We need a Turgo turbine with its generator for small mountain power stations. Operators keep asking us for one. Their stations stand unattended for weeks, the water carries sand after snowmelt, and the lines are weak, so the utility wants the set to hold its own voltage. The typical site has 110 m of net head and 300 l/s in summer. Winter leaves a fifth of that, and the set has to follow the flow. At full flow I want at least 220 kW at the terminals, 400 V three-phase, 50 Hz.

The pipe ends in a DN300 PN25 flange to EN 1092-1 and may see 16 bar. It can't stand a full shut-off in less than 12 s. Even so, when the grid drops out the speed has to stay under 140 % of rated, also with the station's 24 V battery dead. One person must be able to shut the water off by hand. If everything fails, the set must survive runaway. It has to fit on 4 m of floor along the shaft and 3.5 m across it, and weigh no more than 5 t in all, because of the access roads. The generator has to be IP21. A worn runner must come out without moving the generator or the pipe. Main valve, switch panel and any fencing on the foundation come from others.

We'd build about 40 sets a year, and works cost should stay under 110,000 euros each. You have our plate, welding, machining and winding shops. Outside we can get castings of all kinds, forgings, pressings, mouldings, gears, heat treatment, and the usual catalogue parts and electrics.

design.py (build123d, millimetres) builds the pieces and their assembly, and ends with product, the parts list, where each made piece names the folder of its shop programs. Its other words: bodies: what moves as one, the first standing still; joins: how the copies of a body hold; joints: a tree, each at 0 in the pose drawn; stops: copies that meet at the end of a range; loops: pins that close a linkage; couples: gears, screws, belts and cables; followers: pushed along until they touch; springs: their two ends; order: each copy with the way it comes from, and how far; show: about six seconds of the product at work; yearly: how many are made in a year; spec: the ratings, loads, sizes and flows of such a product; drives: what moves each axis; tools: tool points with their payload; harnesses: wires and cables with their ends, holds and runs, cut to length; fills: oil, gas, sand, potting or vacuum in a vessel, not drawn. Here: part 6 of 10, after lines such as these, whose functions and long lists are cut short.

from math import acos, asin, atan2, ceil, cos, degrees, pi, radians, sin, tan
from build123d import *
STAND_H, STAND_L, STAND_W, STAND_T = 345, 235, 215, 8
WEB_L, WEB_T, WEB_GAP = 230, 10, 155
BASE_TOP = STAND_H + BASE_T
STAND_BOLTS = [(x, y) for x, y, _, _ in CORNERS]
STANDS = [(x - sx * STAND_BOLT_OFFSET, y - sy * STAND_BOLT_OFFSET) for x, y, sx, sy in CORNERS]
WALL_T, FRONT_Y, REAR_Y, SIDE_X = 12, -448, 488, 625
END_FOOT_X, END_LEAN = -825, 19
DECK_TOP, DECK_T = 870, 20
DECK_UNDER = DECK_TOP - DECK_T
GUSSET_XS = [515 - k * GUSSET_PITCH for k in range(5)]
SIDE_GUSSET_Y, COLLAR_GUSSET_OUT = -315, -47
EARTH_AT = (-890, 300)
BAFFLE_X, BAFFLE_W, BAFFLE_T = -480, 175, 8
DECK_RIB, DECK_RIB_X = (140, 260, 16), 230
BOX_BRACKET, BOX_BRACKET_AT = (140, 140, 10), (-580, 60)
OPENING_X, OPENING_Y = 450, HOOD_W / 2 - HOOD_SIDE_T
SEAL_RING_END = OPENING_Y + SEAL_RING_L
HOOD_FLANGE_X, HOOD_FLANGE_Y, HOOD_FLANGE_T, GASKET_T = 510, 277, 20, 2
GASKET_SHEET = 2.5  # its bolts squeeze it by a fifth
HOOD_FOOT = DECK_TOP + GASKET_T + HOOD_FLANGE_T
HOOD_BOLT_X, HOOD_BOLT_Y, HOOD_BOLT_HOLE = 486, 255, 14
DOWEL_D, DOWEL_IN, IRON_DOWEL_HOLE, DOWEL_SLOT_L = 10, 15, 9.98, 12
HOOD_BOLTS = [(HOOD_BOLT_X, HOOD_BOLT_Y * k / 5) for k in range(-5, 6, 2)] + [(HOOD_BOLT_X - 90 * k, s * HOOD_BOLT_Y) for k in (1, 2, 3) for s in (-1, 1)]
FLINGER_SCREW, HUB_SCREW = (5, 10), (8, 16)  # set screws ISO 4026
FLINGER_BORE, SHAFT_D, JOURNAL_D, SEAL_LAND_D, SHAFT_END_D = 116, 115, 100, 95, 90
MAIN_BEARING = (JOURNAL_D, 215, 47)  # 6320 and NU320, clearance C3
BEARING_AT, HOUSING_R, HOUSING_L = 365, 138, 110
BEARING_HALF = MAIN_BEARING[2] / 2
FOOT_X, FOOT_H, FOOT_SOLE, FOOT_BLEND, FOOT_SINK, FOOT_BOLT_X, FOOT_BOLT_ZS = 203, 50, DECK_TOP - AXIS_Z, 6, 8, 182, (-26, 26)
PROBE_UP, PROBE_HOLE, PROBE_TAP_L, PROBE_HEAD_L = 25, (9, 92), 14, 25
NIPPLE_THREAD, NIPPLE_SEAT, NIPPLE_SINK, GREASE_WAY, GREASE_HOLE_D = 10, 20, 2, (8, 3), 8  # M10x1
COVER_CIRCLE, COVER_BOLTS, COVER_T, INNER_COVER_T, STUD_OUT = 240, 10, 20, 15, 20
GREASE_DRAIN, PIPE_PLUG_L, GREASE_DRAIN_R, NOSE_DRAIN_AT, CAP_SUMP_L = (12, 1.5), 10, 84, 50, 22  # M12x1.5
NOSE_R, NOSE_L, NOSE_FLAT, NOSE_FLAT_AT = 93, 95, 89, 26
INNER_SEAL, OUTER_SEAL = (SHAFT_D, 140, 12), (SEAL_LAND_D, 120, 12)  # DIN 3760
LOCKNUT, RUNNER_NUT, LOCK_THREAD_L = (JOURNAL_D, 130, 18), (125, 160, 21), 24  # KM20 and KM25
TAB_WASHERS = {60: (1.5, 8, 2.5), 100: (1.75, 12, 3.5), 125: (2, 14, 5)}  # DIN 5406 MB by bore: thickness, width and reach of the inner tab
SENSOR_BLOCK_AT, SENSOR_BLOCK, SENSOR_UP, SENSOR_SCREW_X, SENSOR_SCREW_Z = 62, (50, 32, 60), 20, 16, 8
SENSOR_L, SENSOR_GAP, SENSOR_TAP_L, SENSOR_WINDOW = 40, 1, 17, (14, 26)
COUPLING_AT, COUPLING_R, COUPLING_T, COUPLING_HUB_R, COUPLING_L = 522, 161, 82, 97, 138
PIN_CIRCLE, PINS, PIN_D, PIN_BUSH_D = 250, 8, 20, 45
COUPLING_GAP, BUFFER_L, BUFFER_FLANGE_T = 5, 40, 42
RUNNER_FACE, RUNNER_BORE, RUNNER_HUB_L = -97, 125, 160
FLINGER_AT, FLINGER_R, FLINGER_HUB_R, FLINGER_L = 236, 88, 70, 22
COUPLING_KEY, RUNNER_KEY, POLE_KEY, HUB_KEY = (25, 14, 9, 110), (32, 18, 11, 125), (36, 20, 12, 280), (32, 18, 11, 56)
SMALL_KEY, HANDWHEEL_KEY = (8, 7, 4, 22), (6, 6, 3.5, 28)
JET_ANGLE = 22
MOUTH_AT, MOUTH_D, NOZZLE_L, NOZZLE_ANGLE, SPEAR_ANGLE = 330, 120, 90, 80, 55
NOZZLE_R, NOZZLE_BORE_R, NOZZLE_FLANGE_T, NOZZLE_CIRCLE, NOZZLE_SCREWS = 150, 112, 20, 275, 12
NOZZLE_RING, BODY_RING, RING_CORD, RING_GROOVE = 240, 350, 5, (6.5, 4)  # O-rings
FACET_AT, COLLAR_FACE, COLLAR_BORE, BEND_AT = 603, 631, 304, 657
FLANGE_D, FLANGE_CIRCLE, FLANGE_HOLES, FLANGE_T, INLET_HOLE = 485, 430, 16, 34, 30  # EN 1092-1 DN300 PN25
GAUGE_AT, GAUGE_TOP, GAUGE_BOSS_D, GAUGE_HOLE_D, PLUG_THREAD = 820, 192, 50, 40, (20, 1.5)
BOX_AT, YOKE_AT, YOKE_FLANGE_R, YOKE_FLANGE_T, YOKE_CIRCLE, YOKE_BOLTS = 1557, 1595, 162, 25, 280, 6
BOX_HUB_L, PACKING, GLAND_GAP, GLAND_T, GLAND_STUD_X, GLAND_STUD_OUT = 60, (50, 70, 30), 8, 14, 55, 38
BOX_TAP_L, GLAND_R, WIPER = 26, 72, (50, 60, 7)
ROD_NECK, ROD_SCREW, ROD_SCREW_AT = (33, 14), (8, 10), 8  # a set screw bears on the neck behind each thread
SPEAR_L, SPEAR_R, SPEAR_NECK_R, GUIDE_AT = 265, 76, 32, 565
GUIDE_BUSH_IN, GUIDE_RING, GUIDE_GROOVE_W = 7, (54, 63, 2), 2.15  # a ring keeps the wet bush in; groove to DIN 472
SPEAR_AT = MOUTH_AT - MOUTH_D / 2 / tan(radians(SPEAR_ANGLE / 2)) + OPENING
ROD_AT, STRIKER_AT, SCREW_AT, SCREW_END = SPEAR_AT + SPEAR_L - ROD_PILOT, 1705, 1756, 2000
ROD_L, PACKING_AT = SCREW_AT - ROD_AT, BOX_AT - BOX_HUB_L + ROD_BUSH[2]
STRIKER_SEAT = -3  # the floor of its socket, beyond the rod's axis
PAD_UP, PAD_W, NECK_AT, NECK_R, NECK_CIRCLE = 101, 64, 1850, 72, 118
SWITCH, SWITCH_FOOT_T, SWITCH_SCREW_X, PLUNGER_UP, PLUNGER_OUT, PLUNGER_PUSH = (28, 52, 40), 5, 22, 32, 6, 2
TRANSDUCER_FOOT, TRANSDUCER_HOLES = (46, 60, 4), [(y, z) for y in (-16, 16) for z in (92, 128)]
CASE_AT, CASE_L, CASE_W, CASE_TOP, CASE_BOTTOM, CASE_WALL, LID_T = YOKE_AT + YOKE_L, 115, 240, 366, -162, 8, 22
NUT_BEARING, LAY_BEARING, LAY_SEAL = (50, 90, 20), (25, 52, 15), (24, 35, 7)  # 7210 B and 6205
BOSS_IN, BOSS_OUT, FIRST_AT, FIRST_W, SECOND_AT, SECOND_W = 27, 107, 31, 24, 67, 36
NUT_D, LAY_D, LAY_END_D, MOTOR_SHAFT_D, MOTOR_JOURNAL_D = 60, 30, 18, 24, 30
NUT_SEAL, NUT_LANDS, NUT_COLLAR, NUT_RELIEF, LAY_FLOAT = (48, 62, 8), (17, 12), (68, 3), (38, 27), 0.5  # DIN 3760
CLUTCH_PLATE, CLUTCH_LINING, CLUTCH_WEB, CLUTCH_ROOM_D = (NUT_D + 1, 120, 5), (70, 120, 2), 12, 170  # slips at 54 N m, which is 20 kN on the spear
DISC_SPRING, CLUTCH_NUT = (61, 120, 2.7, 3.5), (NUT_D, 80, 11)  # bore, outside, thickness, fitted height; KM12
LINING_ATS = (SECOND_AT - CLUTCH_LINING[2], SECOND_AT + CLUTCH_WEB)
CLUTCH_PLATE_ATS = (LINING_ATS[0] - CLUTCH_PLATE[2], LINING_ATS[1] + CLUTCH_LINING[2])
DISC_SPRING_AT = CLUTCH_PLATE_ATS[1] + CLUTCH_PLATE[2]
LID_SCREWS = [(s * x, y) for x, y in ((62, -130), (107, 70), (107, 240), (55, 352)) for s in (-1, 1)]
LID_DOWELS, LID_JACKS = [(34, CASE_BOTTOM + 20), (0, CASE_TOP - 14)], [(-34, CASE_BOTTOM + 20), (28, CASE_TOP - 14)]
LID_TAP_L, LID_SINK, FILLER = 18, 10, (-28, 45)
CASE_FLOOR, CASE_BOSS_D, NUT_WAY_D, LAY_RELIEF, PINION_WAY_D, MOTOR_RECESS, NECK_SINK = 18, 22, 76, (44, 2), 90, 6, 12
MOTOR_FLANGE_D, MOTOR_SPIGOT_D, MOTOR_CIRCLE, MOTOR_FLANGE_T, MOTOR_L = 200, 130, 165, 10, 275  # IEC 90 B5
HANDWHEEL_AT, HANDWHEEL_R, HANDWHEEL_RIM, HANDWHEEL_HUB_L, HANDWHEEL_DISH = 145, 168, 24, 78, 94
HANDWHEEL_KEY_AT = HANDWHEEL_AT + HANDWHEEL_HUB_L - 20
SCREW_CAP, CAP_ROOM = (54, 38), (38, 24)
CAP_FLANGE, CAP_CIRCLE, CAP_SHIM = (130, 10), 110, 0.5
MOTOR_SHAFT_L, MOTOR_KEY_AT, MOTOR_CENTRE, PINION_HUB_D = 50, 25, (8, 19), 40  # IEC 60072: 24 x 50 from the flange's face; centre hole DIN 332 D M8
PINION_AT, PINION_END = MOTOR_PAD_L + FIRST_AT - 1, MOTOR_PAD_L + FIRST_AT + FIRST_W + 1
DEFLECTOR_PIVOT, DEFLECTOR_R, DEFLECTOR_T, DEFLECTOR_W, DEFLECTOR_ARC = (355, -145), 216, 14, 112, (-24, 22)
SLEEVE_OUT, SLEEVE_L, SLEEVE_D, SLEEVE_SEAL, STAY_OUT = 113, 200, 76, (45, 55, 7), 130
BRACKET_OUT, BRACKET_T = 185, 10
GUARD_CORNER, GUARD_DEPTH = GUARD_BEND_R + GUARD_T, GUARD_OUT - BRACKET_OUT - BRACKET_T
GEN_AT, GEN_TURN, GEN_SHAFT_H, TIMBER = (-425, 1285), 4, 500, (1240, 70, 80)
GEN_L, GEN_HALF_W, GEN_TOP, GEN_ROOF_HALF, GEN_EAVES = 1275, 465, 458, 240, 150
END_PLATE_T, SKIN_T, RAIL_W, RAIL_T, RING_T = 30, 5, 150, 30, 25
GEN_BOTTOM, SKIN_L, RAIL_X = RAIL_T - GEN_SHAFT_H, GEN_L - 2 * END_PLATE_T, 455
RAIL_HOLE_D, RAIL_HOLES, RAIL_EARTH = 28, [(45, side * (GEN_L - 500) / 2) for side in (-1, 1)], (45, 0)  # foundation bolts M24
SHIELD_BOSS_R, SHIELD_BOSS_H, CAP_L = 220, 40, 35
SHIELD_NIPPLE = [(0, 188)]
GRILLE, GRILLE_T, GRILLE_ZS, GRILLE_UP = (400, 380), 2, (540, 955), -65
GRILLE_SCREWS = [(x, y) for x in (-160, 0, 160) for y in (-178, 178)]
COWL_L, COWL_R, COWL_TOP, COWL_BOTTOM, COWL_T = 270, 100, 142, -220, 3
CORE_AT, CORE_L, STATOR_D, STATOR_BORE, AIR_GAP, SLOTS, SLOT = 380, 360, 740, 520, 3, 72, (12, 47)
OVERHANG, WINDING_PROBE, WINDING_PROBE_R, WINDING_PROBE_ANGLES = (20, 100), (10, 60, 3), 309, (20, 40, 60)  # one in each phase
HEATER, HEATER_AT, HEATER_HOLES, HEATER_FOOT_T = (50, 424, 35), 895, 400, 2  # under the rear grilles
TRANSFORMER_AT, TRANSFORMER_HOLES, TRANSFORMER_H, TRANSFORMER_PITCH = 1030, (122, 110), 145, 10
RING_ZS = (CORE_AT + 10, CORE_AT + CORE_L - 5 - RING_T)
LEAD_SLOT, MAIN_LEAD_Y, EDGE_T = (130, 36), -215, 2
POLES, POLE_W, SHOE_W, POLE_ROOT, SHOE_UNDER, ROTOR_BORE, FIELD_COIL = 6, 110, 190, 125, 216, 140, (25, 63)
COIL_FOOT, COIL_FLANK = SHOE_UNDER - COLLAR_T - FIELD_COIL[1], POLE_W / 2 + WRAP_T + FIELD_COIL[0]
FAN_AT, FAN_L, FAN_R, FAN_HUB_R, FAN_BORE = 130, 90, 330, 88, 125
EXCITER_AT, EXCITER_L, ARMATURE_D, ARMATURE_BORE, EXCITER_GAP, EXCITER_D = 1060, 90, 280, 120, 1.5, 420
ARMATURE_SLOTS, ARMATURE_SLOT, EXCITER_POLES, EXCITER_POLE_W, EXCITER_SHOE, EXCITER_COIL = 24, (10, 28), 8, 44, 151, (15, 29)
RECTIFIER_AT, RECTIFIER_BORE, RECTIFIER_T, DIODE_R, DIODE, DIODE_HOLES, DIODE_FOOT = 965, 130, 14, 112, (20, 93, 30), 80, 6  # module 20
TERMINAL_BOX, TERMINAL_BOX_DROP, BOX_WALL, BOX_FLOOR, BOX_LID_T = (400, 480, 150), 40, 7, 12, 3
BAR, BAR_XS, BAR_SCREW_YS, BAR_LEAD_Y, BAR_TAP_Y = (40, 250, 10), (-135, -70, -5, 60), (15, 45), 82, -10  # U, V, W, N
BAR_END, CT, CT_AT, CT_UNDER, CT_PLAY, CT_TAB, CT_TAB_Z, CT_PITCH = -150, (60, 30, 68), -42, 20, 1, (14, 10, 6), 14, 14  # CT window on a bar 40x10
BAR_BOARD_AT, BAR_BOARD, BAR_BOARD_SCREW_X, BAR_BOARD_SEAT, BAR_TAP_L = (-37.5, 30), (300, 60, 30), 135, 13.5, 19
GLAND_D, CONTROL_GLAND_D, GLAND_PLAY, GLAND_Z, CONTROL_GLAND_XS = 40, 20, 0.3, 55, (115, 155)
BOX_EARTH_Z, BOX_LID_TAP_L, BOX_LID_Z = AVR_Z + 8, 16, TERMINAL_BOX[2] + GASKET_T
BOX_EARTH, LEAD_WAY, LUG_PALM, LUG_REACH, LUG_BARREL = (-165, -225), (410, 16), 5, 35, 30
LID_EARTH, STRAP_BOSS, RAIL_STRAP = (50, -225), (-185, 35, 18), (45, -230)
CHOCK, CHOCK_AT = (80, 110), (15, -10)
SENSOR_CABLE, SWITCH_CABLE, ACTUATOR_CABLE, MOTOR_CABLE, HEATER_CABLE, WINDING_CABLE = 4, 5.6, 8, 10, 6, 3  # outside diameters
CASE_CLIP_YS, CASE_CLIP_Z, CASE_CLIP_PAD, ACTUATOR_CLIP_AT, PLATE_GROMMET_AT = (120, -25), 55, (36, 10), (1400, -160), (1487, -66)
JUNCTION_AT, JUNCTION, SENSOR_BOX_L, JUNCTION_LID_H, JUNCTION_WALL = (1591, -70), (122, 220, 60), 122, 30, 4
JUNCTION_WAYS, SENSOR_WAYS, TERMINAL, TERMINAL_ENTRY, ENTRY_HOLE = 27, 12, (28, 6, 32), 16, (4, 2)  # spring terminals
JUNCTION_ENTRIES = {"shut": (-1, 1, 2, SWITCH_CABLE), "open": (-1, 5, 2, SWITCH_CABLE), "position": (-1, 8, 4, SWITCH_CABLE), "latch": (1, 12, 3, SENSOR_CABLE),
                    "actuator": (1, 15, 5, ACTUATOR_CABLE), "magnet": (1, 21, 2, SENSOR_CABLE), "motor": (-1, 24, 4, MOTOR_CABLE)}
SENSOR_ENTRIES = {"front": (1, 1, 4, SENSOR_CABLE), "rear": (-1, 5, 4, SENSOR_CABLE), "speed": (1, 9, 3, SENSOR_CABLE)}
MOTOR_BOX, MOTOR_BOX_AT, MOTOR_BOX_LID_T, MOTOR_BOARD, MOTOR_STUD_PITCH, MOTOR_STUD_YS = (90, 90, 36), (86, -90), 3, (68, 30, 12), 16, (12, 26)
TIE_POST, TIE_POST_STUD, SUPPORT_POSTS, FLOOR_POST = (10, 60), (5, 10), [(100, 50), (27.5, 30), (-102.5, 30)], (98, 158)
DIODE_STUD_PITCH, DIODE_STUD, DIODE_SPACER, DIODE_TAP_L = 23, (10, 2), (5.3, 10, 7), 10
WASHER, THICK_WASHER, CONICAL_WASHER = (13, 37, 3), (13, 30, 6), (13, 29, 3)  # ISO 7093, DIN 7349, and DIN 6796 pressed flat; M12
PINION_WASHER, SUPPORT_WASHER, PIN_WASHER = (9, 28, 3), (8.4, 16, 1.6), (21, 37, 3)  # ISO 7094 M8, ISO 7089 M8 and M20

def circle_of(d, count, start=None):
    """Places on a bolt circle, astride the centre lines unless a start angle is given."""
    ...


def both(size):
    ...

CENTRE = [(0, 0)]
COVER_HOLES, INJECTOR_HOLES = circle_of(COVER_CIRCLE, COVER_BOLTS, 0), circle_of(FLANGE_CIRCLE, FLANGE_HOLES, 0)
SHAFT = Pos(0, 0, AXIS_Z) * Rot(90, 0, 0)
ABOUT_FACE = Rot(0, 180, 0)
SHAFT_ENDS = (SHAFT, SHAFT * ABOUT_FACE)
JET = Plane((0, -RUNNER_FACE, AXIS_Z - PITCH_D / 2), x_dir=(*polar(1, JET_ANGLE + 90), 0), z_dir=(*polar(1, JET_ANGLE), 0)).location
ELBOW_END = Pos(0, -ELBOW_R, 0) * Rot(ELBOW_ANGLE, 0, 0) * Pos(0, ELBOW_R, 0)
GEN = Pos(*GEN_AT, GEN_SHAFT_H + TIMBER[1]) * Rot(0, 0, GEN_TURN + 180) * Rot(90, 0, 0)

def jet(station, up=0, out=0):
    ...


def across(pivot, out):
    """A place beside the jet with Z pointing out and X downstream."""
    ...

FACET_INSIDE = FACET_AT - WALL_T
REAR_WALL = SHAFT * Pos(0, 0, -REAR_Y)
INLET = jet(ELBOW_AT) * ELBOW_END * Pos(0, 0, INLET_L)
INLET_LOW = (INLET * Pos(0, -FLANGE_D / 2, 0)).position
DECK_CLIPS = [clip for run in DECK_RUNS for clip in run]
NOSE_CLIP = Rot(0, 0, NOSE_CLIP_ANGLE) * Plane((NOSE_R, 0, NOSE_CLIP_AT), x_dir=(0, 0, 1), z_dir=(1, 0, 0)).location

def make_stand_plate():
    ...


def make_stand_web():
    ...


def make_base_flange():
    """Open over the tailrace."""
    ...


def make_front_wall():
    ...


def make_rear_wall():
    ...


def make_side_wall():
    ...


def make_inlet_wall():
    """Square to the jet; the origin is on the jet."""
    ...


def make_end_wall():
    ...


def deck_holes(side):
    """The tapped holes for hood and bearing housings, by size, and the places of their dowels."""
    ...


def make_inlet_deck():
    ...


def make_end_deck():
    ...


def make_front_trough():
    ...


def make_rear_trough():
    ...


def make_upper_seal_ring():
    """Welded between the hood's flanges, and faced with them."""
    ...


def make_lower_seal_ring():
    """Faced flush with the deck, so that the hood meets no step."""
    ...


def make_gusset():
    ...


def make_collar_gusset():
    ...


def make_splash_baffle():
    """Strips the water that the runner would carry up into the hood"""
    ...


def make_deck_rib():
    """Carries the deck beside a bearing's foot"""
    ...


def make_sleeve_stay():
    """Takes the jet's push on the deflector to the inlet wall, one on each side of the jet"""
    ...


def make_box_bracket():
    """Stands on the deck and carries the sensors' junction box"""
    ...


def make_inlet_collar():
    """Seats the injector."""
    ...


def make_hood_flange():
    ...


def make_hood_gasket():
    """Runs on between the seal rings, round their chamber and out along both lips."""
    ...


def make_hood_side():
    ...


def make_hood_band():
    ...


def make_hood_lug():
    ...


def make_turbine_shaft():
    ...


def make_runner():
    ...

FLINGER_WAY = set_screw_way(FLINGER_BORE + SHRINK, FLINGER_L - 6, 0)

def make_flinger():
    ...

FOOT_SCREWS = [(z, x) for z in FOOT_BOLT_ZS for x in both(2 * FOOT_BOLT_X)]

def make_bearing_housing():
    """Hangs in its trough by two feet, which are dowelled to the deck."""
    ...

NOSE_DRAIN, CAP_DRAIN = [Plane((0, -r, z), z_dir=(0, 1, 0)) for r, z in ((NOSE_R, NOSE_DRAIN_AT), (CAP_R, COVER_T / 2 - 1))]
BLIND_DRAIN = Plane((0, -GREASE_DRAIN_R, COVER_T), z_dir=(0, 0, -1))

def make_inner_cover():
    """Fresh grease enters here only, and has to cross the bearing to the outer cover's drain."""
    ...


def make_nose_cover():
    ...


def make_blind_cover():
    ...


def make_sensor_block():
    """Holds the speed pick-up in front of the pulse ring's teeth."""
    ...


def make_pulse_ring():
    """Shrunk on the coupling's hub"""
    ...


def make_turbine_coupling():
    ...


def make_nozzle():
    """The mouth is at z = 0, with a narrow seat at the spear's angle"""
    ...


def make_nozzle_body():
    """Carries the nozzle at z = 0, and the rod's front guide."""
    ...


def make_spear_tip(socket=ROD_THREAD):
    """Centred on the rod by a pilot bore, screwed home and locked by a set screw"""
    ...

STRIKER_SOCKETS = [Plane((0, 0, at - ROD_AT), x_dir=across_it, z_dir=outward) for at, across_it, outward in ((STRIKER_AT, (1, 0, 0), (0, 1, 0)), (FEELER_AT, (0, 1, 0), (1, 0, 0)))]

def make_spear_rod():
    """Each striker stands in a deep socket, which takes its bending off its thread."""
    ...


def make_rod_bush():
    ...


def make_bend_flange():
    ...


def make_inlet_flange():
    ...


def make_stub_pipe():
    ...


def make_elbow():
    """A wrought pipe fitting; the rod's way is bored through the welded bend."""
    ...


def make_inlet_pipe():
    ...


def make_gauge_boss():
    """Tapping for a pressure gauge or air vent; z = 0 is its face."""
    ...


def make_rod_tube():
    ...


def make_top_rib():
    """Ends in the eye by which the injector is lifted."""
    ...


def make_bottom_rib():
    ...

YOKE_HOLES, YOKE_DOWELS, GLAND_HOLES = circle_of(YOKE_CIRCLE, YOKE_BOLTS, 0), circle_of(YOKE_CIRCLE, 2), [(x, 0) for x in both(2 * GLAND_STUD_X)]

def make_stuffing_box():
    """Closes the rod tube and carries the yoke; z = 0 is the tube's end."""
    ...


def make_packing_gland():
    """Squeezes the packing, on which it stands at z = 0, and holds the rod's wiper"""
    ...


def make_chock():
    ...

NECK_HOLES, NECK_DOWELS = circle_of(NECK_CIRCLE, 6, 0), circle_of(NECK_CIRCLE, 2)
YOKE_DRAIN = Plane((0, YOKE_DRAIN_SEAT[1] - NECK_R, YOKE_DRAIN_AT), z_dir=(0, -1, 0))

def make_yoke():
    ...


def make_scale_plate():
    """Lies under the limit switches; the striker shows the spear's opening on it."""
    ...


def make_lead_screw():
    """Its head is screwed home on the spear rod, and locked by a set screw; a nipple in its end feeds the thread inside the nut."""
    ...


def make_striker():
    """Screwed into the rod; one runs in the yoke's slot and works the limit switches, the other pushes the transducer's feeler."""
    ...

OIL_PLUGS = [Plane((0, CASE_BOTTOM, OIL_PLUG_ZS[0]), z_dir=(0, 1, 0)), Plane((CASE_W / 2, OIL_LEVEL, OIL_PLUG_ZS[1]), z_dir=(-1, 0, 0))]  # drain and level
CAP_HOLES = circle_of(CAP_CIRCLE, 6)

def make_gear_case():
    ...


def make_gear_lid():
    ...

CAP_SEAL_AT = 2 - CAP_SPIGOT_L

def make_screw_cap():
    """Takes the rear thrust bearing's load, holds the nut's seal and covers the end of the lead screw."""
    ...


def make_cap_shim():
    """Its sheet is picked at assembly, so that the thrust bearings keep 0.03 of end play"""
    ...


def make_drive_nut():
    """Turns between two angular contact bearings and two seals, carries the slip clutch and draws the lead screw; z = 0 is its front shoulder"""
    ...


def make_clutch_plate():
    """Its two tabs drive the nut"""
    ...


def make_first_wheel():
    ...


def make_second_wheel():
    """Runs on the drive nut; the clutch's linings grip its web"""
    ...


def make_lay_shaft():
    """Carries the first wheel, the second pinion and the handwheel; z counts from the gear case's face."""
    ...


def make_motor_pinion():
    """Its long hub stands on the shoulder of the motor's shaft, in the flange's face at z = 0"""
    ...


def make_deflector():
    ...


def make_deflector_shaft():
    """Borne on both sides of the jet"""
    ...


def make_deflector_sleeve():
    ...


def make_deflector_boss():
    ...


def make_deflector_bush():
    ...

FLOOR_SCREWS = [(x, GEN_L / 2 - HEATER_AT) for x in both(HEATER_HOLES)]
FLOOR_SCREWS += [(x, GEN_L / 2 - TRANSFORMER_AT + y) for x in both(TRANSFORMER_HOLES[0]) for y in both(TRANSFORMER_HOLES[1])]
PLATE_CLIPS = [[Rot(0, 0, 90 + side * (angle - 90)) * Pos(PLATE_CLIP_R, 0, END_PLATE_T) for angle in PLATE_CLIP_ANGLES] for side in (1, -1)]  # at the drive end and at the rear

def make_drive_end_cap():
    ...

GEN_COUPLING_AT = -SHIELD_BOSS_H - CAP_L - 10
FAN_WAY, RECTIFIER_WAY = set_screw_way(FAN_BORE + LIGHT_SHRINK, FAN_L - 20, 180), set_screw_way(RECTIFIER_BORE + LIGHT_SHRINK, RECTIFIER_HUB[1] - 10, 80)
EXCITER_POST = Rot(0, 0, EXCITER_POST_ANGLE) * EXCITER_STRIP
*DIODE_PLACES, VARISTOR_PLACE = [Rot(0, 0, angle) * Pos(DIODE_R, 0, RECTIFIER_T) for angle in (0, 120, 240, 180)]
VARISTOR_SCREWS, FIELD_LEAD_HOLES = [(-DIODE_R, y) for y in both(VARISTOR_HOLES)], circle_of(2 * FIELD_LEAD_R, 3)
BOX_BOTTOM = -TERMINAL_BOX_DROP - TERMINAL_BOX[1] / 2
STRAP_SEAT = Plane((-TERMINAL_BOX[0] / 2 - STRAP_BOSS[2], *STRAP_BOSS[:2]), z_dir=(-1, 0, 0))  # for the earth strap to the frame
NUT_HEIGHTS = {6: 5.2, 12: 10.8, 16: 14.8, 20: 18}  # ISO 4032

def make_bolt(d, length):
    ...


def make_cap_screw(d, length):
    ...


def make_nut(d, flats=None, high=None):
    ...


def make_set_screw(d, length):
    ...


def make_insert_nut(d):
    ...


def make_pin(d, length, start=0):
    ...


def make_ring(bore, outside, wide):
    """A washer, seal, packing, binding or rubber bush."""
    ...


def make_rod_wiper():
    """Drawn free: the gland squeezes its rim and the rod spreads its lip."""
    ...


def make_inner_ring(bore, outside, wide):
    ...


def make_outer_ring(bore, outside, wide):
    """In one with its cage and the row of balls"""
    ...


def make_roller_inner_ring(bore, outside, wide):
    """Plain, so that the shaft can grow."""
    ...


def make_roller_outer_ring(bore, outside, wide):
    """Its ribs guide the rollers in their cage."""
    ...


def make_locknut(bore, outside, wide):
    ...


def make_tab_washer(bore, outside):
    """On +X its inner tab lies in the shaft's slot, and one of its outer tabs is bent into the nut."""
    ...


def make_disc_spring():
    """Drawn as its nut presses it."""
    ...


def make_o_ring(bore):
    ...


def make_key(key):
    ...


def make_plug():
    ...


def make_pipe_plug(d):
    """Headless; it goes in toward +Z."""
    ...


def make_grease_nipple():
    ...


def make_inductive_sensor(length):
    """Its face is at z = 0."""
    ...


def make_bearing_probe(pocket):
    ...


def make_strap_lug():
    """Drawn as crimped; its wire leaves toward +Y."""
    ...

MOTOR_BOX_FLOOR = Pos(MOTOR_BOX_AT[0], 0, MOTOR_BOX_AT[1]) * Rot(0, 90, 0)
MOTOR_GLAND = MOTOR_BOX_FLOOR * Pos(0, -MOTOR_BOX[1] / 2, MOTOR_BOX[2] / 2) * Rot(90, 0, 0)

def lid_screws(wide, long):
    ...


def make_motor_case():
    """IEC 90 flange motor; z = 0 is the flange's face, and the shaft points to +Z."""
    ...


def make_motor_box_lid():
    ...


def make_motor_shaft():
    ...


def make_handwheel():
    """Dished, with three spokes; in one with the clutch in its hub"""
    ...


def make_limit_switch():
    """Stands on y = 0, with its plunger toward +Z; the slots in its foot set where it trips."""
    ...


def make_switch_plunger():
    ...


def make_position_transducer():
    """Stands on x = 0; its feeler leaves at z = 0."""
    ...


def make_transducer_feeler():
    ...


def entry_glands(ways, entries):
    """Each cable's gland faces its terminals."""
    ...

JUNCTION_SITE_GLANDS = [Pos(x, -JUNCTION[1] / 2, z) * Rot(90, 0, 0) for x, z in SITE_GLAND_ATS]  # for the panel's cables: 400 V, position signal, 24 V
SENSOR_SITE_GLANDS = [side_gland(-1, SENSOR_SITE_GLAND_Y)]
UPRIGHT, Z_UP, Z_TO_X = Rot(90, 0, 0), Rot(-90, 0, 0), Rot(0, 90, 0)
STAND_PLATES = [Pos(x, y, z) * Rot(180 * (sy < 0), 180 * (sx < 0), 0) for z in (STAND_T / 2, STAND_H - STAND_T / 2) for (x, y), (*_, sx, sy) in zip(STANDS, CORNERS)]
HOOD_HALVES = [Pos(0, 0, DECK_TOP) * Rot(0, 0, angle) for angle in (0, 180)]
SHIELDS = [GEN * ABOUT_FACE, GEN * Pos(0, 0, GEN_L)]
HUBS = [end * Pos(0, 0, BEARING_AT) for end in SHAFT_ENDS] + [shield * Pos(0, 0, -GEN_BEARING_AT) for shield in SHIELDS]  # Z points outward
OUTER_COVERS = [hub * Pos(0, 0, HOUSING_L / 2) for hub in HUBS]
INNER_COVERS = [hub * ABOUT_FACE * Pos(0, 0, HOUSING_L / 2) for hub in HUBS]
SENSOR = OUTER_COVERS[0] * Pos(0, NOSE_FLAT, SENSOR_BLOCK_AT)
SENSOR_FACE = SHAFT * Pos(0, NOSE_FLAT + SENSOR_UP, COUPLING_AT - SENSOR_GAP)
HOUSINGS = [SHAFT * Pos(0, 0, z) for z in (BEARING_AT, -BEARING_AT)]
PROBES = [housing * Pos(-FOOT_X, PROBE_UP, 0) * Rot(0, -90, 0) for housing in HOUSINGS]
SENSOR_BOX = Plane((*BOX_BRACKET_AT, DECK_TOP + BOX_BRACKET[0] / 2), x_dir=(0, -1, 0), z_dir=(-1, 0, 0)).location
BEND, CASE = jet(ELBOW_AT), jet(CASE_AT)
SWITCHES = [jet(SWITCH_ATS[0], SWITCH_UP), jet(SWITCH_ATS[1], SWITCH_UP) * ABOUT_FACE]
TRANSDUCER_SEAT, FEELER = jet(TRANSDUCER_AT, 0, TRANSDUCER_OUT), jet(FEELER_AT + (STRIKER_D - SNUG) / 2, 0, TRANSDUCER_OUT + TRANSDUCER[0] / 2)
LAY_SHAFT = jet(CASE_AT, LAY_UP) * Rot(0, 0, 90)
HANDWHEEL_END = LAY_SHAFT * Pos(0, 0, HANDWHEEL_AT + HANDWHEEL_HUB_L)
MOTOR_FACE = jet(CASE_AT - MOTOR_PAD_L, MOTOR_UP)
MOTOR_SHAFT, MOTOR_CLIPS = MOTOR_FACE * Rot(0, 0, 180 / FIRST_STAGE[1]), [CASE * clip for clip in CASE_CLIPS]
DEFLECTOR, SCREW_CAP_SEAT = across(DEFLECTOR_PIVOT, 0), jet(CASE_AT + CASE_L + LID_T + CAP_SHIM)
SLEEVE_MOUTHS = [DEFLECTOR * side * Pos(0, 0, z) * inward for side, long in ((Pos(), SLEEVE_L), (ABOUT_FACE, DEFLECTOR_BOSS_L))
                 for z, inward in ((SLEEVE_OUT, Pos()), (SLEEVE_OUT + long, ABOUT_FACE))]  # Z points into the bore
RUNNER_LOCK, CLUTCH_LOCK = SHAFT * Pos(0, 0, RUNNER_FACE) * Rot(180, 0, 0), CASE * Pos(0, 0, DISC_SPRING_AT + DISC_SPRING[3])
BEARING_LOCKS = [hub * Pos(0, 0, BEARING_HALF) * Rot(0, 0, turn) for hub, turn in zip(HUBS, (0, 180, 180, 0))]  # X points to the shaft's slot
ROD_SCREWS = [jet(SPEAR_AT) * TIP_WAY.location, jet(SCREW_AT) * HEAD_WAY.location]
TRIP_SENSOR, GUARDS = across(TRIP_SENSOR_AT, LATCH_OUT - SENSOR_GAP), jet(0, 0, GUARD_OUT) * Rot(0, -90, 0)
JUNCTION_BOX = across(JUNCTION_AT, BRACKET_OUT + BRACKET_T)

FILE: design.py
BOXES = [(JUNCTION_BOX, JUNCTION[1], JUNCTION_WAYS, JUNCTION_ENTRIES), (SENSOR_BOX, SENSOR_BOX_L, SENSOR_WAYS, SENSOR_ENTRIES)]
BOX_GLANDS = {name: (box * place, d) for box, _, ways, entries in BOXES for name, (place, d) in entry_glands(ways, entries).items()} | {"motor box": (MOTOR_FACE * MOTOR_GLAND, MOTOR_CABLE)}
SITE_GLANDS = [box * place for box, places in ((JUNCTION_BOX, JUNCTION_SITE_GLANDS), (SENSOR_BOX, SENSOR_SITE_GLANDS)) for place in places]
BUTTON, MOTOR_TERMINALS = JUNCTION_BOX * Pos(0, 0, JUNCTION[2] + JUNCTION_LID_H), MOTOR_FACE * MOTOR_BOX_FLOOR
ACTUATOR_CLIP, PLATE_GROMMET = across(ACTUATOR_CLIP_AT, BRACKET_OUT + BRACKET_T) * Rot(0, 0, -90), GUARDS * Pos(*PLATE_GROMMET_AT, GUARD_DEPTH)
GEN_COUPLING = GEN * Pos(0, 0, GEN_COUPLING_AT) * Rot(180, 0, 0)
CARRIER = SHIELDS[1] * ABOUT_FACE
RECTIFIER, CORE, EXCITER = [GEN * Pos(0, 0, z) for z in (RECTIFIER_AT, CORE_AT, EXCITER_AT)]
HUB_SCREWS = [GEN * Pos(0, 0, FAN_AT) * FAN_WAY.location, RECTIFIER * RECTIFIER_WAY.location]
WINDING_PROBES = [CORE * Rot(0, 0, angle) * Pos(WINDING_PROBE_R, 0, CORE_L + sum(OVERHANG)) for angle in WINDING_PROBE_ANGLES]
FLOOR, HEATER_SEAT, TRANSFORMER = [GEN * Pos(0, GEN_BOTTOM, z) * Z_UP for z in (GEN_L / 2, HEATER_AT, TRANSFORMER_AT)]


def flanks(x, y, z):
    """A place on each side of the generator, with X outward; the far side comes last."""
    return [GEN * Pos(0, y, z) * turn * Pos(x, 0, 0) for turn in (ABOUT_FACE, Pos())]


*GRILLES, TERMINALS = [flank * Z_TO_X for z in GRILLE_ZS[::-1] for flank in flanks(GEN_HALF_W, GRILLE_UP, z)]
WELD_NUTS = [panel * Pos(*at) for panel in (*GRILLES[::2], GRILLES[1], TERMINALS) for at in GRILLE_SCREWS] + [FLOOR * Pos(*at) for at in FLOOR_SCREWS]
COWLS = flanks(GEN_HALF_W, COWL_TOP - COWL_R, END_PLATE_T + COWL_L / 2)
RAILS = [flank * Z_UP for flank in flanks(RAIL_X, -GEN_SHAFT_H, GEN_L / 2)]
BARS = [TERMINALS * Pos(x, 0, BOX_FLOOR + BAR_BOARD[2]) for x in BAR_XS]
GLANDS, CONTROL_GLANDS = [[TERMINALS * Pos(x, BOX_BOTTOM, GLAND_Z) * UPRIGHT for x in xs] for xs in (BAR_XS, CONTROL_GLAND_XS)]
DROOP_CT = BARS[0] * Pos(0, CT_AT, 0)
VOLTAGE_TAPS = [bar * Pos(0, BAR_TAP_Y, BAR[2]) for bar in BARS]
STRAP_ENDS = [TERMINALS * Plane(STRAP_SEAT.origin, x_dir=(0, 0, -1), z_dir=STRAP_SEAT.z_dir).location, RAILS[1] * Pos(*RAIL_STRAP, RAIL_T)]  # the strap leaves toward +Y
EDGE_STRIPS = [GEN * Pos(*LEAD_WAY, z) for z in RING_ZS] + [GEN * Pos(LEAD_WAY[0], MAIN_LEAD_Y, RING_ZS[1] + RING_T) * ABOUT_FACE]
CLEAT = EDGE_STRIPS[-1] * ABOUT_FACE
FRONT_CLIPS, REAR_CLIPS = [GEN * clip for clip in PLATE_CLIPS[0][:-1]], [GEN * Pos(0, 0, GEN_L) * ABOUT_FACE * clip for clip in PLATE_CLIPS[1]]
SPEED_CLIP = OUTER_COVERS[0] * NOSE_CLIP
SENSOR_CLIPS = [*DECK_CLIPS, SPEED_CLIP, *FRONT_CLIPS, *REAR_CLIPS]
TIE_POSTS = [TERMINALS * Pos(*at, BOX_FLOOR + BAR_BOARD[2]) * Rot(0, 0, turn) for at, turn in zip(SUPPORT_POSTS, (0, 90, 90))] + [TERMINALS * Pos(*FLOOR_POST, BOX_FLOOR), CARRIER * EXCITER_POST]
DIODES = [RECTIFIER * place * Pos(0, 0, DIODE[2] + DIODE_STUD[1]) for place in DIODE_PLACES]  # on their middle terminals
BUS_RINGS = RECTIFIER * Pos(0, 0, RECTIFIER_T + DIODE[2] + DIODE_STUD[1])
LEAD_GROMMETS = [RECTIFIER * Pos(*at) for at in FIELD_LEAD_HOLES[::2]]
POLE_SEATS = [CORE * Rot(0, 0, k * 360 / POLES) * Pos(COIL_FOOT, 0, CORE_L / 2) * Z_TO_X for k in range(POLES)]  # X points to the drive end
EXCITER_SEATS = [EXCITER * Rot(0, 0, k * 360 / EXCITER_POLES) * Pos(EXCITER_SHOE, 0, EXCITER_L / 2) * Z_TO_X for k in range(EXCITER_POLES)]


def at_each(frames, places, z, piece):
    """Copies of a piece at the same places, and height z, in each frame."""
    return [frame * Pos(x, y, z) * piece for frame in frames for x, y in places]


def on_each(frames, piece, offset=Pos()):
    return [frame * offset * piece for frame in frames]


def around(frame, count):
    return [frame * Rot(0, 0, k * 360 / count) for k in range(count)]


def glands_for(*cables):
    return [place for place, d in BOX_GLANDS.values() if d in cables]


if __name__ == "__main__":
    pin_holes, pin_seat = circle_of(PIN_CIRCLE, PINS), COUPLING_L - BUFFER_FLANGE_T
    assembly = Compound(children=[
        *on_each(STAND_PLATES, make_stand_plate()),  # Stand plate
        *on_each([Pos(x, y + side, STAND_H / 2) for side in both(WEB_GAP + WEB_T) for x, y in STANDS], make_stand_web(), UPRIGHT),  # Stand web
        *at_each([Pos()], STAND_BOLTS, BASE_TOP, make_bolt(20, 80)),  # Stand bolt
        *at_each([Pos()], STAND_BOLTS, STAND_H - STAND_T - NUT_HEIGHTS[20], make_nut(20)),  # Stand nut
        Pos(0, 0, STAND_H) * make_base_flange(),  # Base flange-1
        SHAFT * Pos(0, 0, -FRONT_Y - WALL_T) * make_front_wall(),  # Front wall-1
        REAR_WALL * make_rear_wall(),  # Rear wall-1
        Pos(SIDE_X - WALL_T, FRONT_Y + WALL_T, BASE_TOP) * Plane.YZ.location * make_side_wall(),  # Side wall-1
        jet(FACET_INSIDE) * make_inlet_wall(),  # Inlet wall-1
        Pos(END_FOOT_X, FRONT_Y + WALL_T, BASE_TOP) * Rot(0, END_LEAN, 0) * Pos(0, 0, WALL_T * tan(radians(END_LEAN))) * Plane.YZ.location * make_end_wall(),  # End wall-1
        Pos(0, 0, DECK_UNDER) * make_inlet_deck(),  # Inlet deck-1
        Pos(0, 0, DECK_UNDER) * make_end_deck(),  # End deck-1
        SHAFT_ENDS[0] * Pos(0, 0, SEAL_RING_END) * make_front_trough(),  # Front trough-1
        SHAFT_ENDS[1] * Pos(0, 0, SEAL_RING_END) * make_rear_trough(),  # Rear trough-1
        *on_each(SHAFT_ENDS, make_lower_seal_ring(), Pos(0, 0, OPENING_Y) * Rot(0, 0, 180)),  # Lower seal ring
        *on_each([Pos(x, FRONT_Y) * Rot(0, 0, -90) for x in GUSSET_XS] + [Pos(x, REAR_Y) * Rot(0, 0, 90) for x in GUSSET_XS[1:]] + [Pos(SIDE_X, SIDE_GUSSET_Y)],
                 make_gusset(), Pos(0, 0, BASE_TOP) * UPRIGHT),  # Gusset
        jet(FACET_AT, BASE_TOP - JET.position.Z, COLLAR_GUSSET_OUT) * Plane.ZY.location * make_collar_gusset(),  # Collar gusset-1
        Pos(BAFFLE_X, 0, DECK_UNDER - BAFFLE_T) * make_splash_baffle(),  # Splash baffle-1
        *on_each([Pos(x, y, DECK_UNDER) * Rot(0, 0, turn) for x in both(2 * DECK_RIB_X) for y, turn in ((FRONT_Y + WALL_T, 90), (REAR_Y - WALL_T, -90))], make_deck_rib(), UPRIGHT),  # Deck rib
        *on_each([across(DEFLECTOR_PIVOT, out) for out in (STAY_OUT, -STAY_OUT - WALL_T)], make_sleeve_stay()),  # Sleeve stay
        SENSOR_BOX * Pos(0, 0, -BOX_BRACKET[2]) * Rot(0, 0, -90) * make_box_bracket(),  # Box bracket-1
        jet(FACET_AT) * make_inlet_collar(),  # Inlet collar-1
        *on_each([Pos(*EARTH_AT, BASE_TOP), RAILS[1] * Pos(*RAIL_EARTH, RAIL_T), TERMINALS * Pos(*BOX_EARTH, BOX_EARTH_Z), *[end * Pos(0, 0, LUG_PALM) for end in STRAP_ENDS]], make_bolt(12, 25)),  # Earth bolt
        *on_each(STRAP_ENDS, make_strap_lug()),  # Strap lug

        *on_each(HOOD_HALVES, make_hood_gasket(), Pos(0, 0, (GASKET_T - GASKET_SHEET) / 2)),  # Hood gasket
        *on_each(HOOD_HALVES, make_hood_flange(), Pos(0, 0, GASKET_T)),  # Hood flange
        *on_each(SHAFT_ENDS, make_hood_side(), Pos(0, 0, OPENING_Y)),  # Hood side
        *on_each(SHAFT_ENDS, make_upper_seal_ring(), Pos(0, 0, OPENING_Y)),  # Upper seal ring
        SHAFT * make_hood_band(),  # Hood band-1
        *on_each(SHAFT_ENDS, make_hood_lug()),  # Hood lug
        *at_each(HOOD_HALVES, HOOD_BOLTS, HOOD_FOOT - DECK_TOP, make_bolt(12, 40)),  # Hood bolt
        *at_each(HOOD_HALVES, [(HOOD_BOLT_X, 0)], -DOWEL_IN, make_pin(DOWEL_D, 40)),  # Hood dowel

        SHAFT * make_turbine_shaft(),  # Turbine shaft-1
        SHAFT * Pos(0, 0, RUNNER_FACE) * make_runner(),  # Runner-1
        SHAFT * Pos(RUNNER_BORE / 2, 0, RUNNER_FACE + RUNNER_HUB_L / 2) * make_key(RUNNER_KEY),  # Runner key-1
        RUNNER_LOCK * make_tab_washer(*RUNNER_NUT[:2]),  # Runner washer-1
        RUNNER_LOCK * Pos(0, 0, TAB_WASHERS[RUNNER_NUT[0]][0]) * make_locknut(*RUNNER_NUT),  # Runner nut-1
        *on_each(SHAFT_ENDS, make_flinger(), Pos(0, 0, FLINGER_AT)),  # Flinger
        *at_each([end * Pos(0, 0, FLINGER_AT) * FLINGER_WAY.location for end in SHAFT_ENDS], CENTRE, FLINGER_SCREW[1], make_set_screw(*FLINGER_SCREW)),  # Flinger screw
        SHAFT * Pos(0, 0, COUPLING_AT) * make_turbine_coupling(),  # Turbine coupling-1
        SHAFT * Pos(0, 0, COUPLING_AT) * make_pulse_ring(),  # Pulse ring-1
        *on_each([SHAFT * Pos(0, 0, COUPLING_AT), GEN_COUPLING], make_key(COUPLING_KEY), Pos(SHAFT_END_D / 2, 0, COUPLING_L / 2)),  # Coupling key
        *on_each(HOUSINGS, make_bearing_housing()),  # Bearing housing
        *at_each([Pos()], deck_holes(1)[1][1:] + deck_holes(-1)[1][1:], DECK_TOP - DOWEL_IN, make_pin(DOWEL_D, 28)),  # Housing dowel
        *on_each(PROBES, make_bearing_probe(PROBE_HOLE[1])),  # Bearing probe
        *on_each([hub * Pos(x, FOOT_SOLE + FOOT_H - FOOT_SINK, z) for hub in HUBS[:2] for z, x in FOOT_SCREWS], make_cap_screw(16, 60), Z_UP),  # Housing screw
        *on_each([hub * Pos(0, HOUSING_R - NIPPLE_SINK, 0) * Z_UP for hub in HUBS[:2]] + [shield * Pos(*SHIELD_NIPPLE[0], SHIELD_BOSS_H) for shield in SHIELDS]
                 + [jet(SCREW_END)], make_grease_nipple()),  # Grease nipple
        *on_each([cover * drain.location for cover, drain in zip(OUTER_COVERS, (NOSE_DRAIN, BLIND_DRAIN, CAP_DRAIN, BLIND_DRAIN))] + [CASE * plug.location for plug in OIL_PLUGS],
                 make_pipe_plug(GREASE_DRAIN[0])),  # Drain plug
        *at_each(HUBS[::3], CENTRE, -BEARING_HALF, make_inner_ring(*MAIN_BEARING)),  # Ball bearing inner
        *at_each(HUBS[::3], CENTRE, -BEARING_HALF, make_outer_ring(*MAIN_BEARING)),  # Ball bearing outer
        *at_each(HUBS[1:3], CENTRE, -BEARING_HALF, make_roller_inner_ring(*MAIN_BEARING)),  # Roller bearing inner
        *at_each(HUBS[1:3], CENTRE, -BEARING_HALF, make_roller_outer_ring(*MAIN_BEARING)),  # Roller bearing outer
        *on_each(BEARING_LOCKS, make_tab_washer(*LOCKNUT[:2])),  # Bearing washer
        *at_each(BEARING_LOCKS, CENTRE, TAB_WASHERS[JOURNAL_D][0], make_locknut(*LOCKNUT)),  # Bearing nut
        *on_each(INNER_COVERS, make_inner_cover()),  # Inner cover
        *at_each(INNER_COVERS, CENTRE, INNER_COVER_T - INNER_SEAL[2], make_ring(*INNER_SEAL)),  # Inner seal
        OUTER_COVERS[0] * make_nose_cover(),  # Nose cover-1

        OUTER_COVERS[2] * make_drive_end_cap(),  # Drive end cap-1
        *on_each(OUTER_COVERS[1::2], make_blind_cover()),  # Blind cover
        *at_each([OUTER_COVERS[0] * Pos(0, 0, NOSE_L), OUTER_COVERS[2] * Pos(0, 0, CAP_L)], CENTRE, -OUTER_SEAL[2], make_ring(*OUTER_SEAL)),  # Outer seal
        *at_each(OUTER_COVERS[:2], COVER_HOLES, COVER_T + STUD_OUT, make_pin(12, 170, -170)),  # Cover stud
        *at_each(OUTER_COVERS[:2], COVER_HOLES, COVER_T, make_nut(12)),  # Cover nut
        *at_each(OUTER_COVERS[2:], COVER_HOLES, COVER_T, make_bolt(12, 150)),  # Cap bolt
        SENSOR * make_sensor_block(),  # Sensor block-1
        *on_each([SENSOR * Pos(x, SENSOR_BLOCK[1], SENSOR_SCREW_Z) for x in both(2 * SENSOR_SCREW_X)], make_cap_screw(8, 45), Z_UP),  # Sensor screw
        SENSOR_FACE * make_inductive_sensor(SENSOR_L),  # Speed sensor-1
        SENSOR * Pos(0, SENSOR_UP, SENSOR_BLOCK[2] / 2) * make_nut(12, 17, 4),  # Sensor nut-1

        jet(MOUTH_AT) * make_nozzle(),  # Nozzle-1
        jet(MOUTH_AT + NOZZLE_L) * make_nozzle_body(),  # Nozzle body-1
        *at_each([JET], circle_of(NOZZLE_CIRCLE, NOZZLE_SCREWS), MOUTH_AT + NOZZLE_L - NOZZLE_FLANGE_T, ABOUT_FACE * make_cap_screw(12, 35)),  # Nozzle screw
        jet(MOUTH_AT + NOZZLE_L - RING_GROOVE[1] / 2) * make_o_ring(NOZZLE_RING),  # Nozzle O-ring-1
        jet(BEND_AT - RING_GROOVE[1] / 2) * make_o_ring(BODY_RING),  # Bend O-ring-1
        jet(SPEAR_AT) * make_spear_tip(),  # Spear tip-1
        jet(ROD_AT) * make_spear_rod(),  # Spear rod-1
        *at_each(ROD_SCREWS, CENTRE, ROD_SCREW[1], make_set_screw(*ROD_SCREW)),  # Rod screw
        *on_each([jet(GUIDE_AT + GUIDE_BUSH_IN), jet(BOX_AT - BOX_HUB_L)], make_rod_bush()),  # Rod bush
        jet(GUIDE_AT + GUIDE_BUSH_IN - GUIDE_RING[2]) * make_ring(*GUIDE_RING),  # Guide ring-1
        jet(BEND_AT) * make_bend_flange(),  # Bend flange-1
        *at_each([JET], INJECTOR_HOLES, BEND_AT + FLANGE_T, make_bolt(20, 80)),  # Injector bolt
        BEND * make_stub_pipe(),  # Stub pipe-1
        BEND * make_elbow(),  # Elbow-1
        BEND * ELBOW_END * make_inlet_pipe(),  # Inlet pipe-1
        INLET * ABOUT_FACE * make_inlet_flange(),  # Inlet flange-1
        jet(GAUGE_AT, GAUGE_TOP) * Z_UP * make_gauge_boss(),  # Gauge boss-1
        jet(GAUGE_AT, GAUGE_TOP) * Z_UP * make_plug(),  # Gauge plug-1
        BEND * make_rod_tube(),  # Rod tube-1
        BEND * make_top_rib(),  # Top rib-1
        BEND * make_bottom_rib(),  # Bottom rib-1
        jet(BOX_AT) * make_stuffing_box(),  # Stuffing box-1
        jet(PACKING_AT) * make_ring(*PACKING),  # Rod packing-1
        jet(PACKING_AT + PACKING[2]) * make_packing_gland(),  # Packing gland-1
        jet(YOKE_AT + GLAND_GAP + GLAND_T - WIPER[2]) * make_rod_wiper(),  # Rod wiper-1
        *at_each([JET], GLAND_HOLES, YOKE_AT + GLAND_STUD_OUT, make_pin(12, 60, -60)),  # Gland stud
        *at_each([JET], GLAND_HOLES, YOKE_AT + GLAND_GAP + GLAND_T, make_insert_nut(12)),  # Gland nut
        Pos(INLET_LOW.X, INLET_LOW.Y) * Rot(0, 0, JET_ANGLE) * Pos(*CHOCK_AT) * make_chock(),  # Chock-1

        jet(YOKE_AT) * make_yoke(),  # Yoke-1
        *at_each([JET], YOKE_DOWELS, YOKE_AT - DOWEL_IN + 1, make_pin(DOWEL_D, 28)),  # Yoke dowel
        *at_each([JET], YOKE_HOLES, YOKE_AT + YOKE_FLANGE_T, make_bolt(16, 45)),  # Yoke bolt
        jet(YOKE_AT) * YOKE_DRAIN.location * make_bolt(6, 12),  # Yoke drain screw-1
        jet(SCREW_AT) * make_lead_screw(),  # Lead screw-1
        *at_each([jet(ROD_AT) * socket.location for socket in STRIKER_SOCKETS], CENTRE, STRIKER_SEAT, make_striker()),  # Striker
        jet(YOKE_AT, PAD_UP) * make_scale_plate(),  # Scale plate-1
        *on_each(SWITCHES, make_limit_switch()),  # Limit switch
        *at_each(SWITCHES, [(0, PLUNGER_UP)], SWITCH[2] / 2, make_switch_plunger()),  # Switch plunger
        *on_each([switch * Pos(x, SWITCH_FOOT_T, 0) for switch in SWITCHES for x in both(2 * SWITCH_SCREW_X)], make_cap_screw(5, 16), Z_UP),  # Switch screw
        TRANSDUCER_SEAT * make_position_transducer(),  # Position transducer-1
        FEELER * make_transducer_feeler(),  # Transducer feeler-1
        *at_each([TRANSDUCER_SEAT * Plane.YZ.location], TRANSDUCER_HOLES, TRANSDUCER_FOOT[2], make_cap_screw(5, 12)),  # Transducer screw
        CASE * make_gear_case(),  # Gear case-1
        jet(CASE_AT + FILLER[1], CASE_TOP, FILLER[0]) * Z_UP * make_plug(),  # Plug-1
        *at_each([CASE], NECK_DOWELS, 1 - DOWEL_IN, make_pin(DOWEL_D, 28)),  # Neck dowel
        *at_each([CASE], NECK_HOLES, BOSS_IN - NECK_SINK, make_cap_screw(10, 30)),  # Neck screw
        jet(CASE_AT + CASE_L) * make_gear_lid(),  # Gear lid-1
        *at_each([CASE], LID_DOWELS, CASE_L - DOWEL_IN + 1, make_pin(DOWEL_D, 28)),  # Lid dowel
        *at_each([CASE], LID_SCREWS, CASE_L + LID_T - LID_SINK, make_cap_screw(8, 25)),  # Lid screw
        SCREW_CAP_SEAT * make_screw_cap(),  # Screw cap-1
        SCREW_CAP_SEAT * Pos(0, 0, SCREW_CAP[1]) * ABOUT_FACE * make_pipe_plug(PLUG_THREAD[0]),  # Cap plug-1
        SCREW_CAP_SEAT * Pos(0, 0, -CAP_SHIM) * make_cap_shim(),  # Cap shim-1
        *at_each([SCREW_CAP_SEAT], CAP_HOLES, CAP_FLANGE[1], make_bolt(8, 25)),  # Screw cap bolt
        *on_each([CASE * Pos(0, 0, -NUT_SEAL[2]), SCREW_CAP_SEAT * Pos(0, 0, CAP_SEAL_AT)], make_ring(*NUT_SEAL)),  # Nut seal
        jet(CASE_AT + BOSS_IN) * make_drive_nut(),  # Drive nut-1
        jet(CASE_AT + SECOND_AT) * make_second_wheel(),  # Second wheel-1
        *on_each([jet(CASE_AT + z) for z in CLUTCH_PLATE_ATS], make_clutch_plate()),  # Clutch plate
        *on_each([jet(CASE_AT + z) for z in LINING_ATS], make_ring(*CLUTCH_LINING)),  # Clutch lining
        jet(CASE_AT + DISC_SPRING_AT) * make_disc_spring(),  # Clutch spring-1
        CLUTCH_LOCK * make_tab_washer(*CLUTCH_NUT[:2]),  # Clutch washer-1
        CLUTCH_LOCK * Pos(0, 0, TAB_WASHERS[NUT_D][0]) * make_locknut(*CLUTCH_NUT),  # Clutch nut-1
        *on_each([CASE * Pos(0, 0, z) for z in (BOSS_IN - NUT_BEARING[2], BOSS_OUT)], make_inner_ring(*NUT_BEARING)),  # Thrust bearing inner
        *on_each([CASE * Pos(0, 0, z) for z in (BOSS_IN - NUT_BEARING[2], BOSS_OUT)], make_outer_ring(*NUT_BEARING)),  # Thrust bearing outer
        LAY_SHAFT * make_lay_shaft(),  # Lay shaft-1
        LAY_SHAFT * Pos(0, 0, FIRST_AT) * make_first_wheel(),  # First wheel-1
        *on_each([LAY_SHAFT * Pos(0, 0, z) for z in (BOSS_IN - LAY_BEARING[2], BOSS_OUT)], make_inner_ring(*LAY_BEARING)),  # Lay bearing inner
        *on_each([LAY_SHAFT * Pos(0, 0, z) for z in (BOSS_IN - LAY_BEARING[2], BOSS_OUT)], make_outer_ring(*LAY_BEARING)),  # Lay bearing outer
        LAY_SHAFT * Pos(0, 0, CASE_L + LID_T - LAY_SEAL[2]) * make_ring(*LAY_SEAL),  # Lay seal-1
        *on_each([LAY_SHAFT * Pos(LAY_D / 2, 0, FIRST_AT + FIRST_W / 2), MOTOR_SHAFT * Pos(MOTOR_SHAFT_D / 2, 0, MOTOR_KEY_AT)], make_key(SMALL_KEY)),  # Small key
        LAY_SHAFT * Pos(LAY_END_D / 2, 0, HANDWHEEL_KEY_AT) * make_key(HANDWHEEL_KEY),  # Handwheel key-1
        LAY_SHAFT * Pos(0, 0, HANDWHEEL_AT) * make_handwheel(),  # Handwheel-1
        HANDWHEEL_END * make_ring(*THICK_WASHER),  # Handwheel washer-1
        HANDWHEEL_END * Pos(0, 0, THICK_WASHER[2]) * make_insert_nut(12),  # Handwheel nut-1
        MOTOR_FACE * make_motor_case(),  # Motor case-1
        MOTOR_TERMINALS * Pos(0, 0, MOTOR_BOX[2]) * make_motor_box_lid(),  # Motor box lid-1
        *at_each([MOTOR_TERMINALS], lid_screws(*MOTOR_BOX[:2]), MOTOR_BOX[2] + MOTOR_BOX_LID_T, make_cap_screw(4, 10)),  # Motor box screw
        MOTOR_SHAFT * make_motor_shaft(),  # Motor shaft-1
        MOTOR_SHAFT * make_motor_pinion(),  # Motor pinion-1
        MOTOR_SHAFT * Pos(0, 0, PINION_END) * make_ring(*PINION_WASHER),  # Pinion washer-1
        MOTOR_SHAFT * Pos(0, 0, PINION_END + PINION_WASHER[2]) * make_cap_screw(8, 60),  # Pinion screw-1
        *at_each([MOTOR_FACE * ABOUT_FACE], circle_of(MOTOR_CIRCLE, 4), MOTOR_FLANGE_T, make_bolt(10, 25)),  # Motor bolt

        DEFLECTOR * make_deflector(),  # Deflector-1
        DEFLECTOR * make_deflector_shaft(),  # Deflector shaft-1
        SLEEVE_MOUTHS[0] * make_deflector_sleeve(),  # Deflector sleeve-1
        SLEEVE_MOUTHS[2] * make_deflector_boss(),  # Deflector boss-1
        *at_each(SLEEVE_MOUTHS[:3], CENTRE, SLEEVE_SEAL[2], make_deflector_bush()),  # Deflector bush
        *on_each(SLEEVE_MOUTHS, make_ring(*SLEEVE_SEAL)),  # Deflector seal
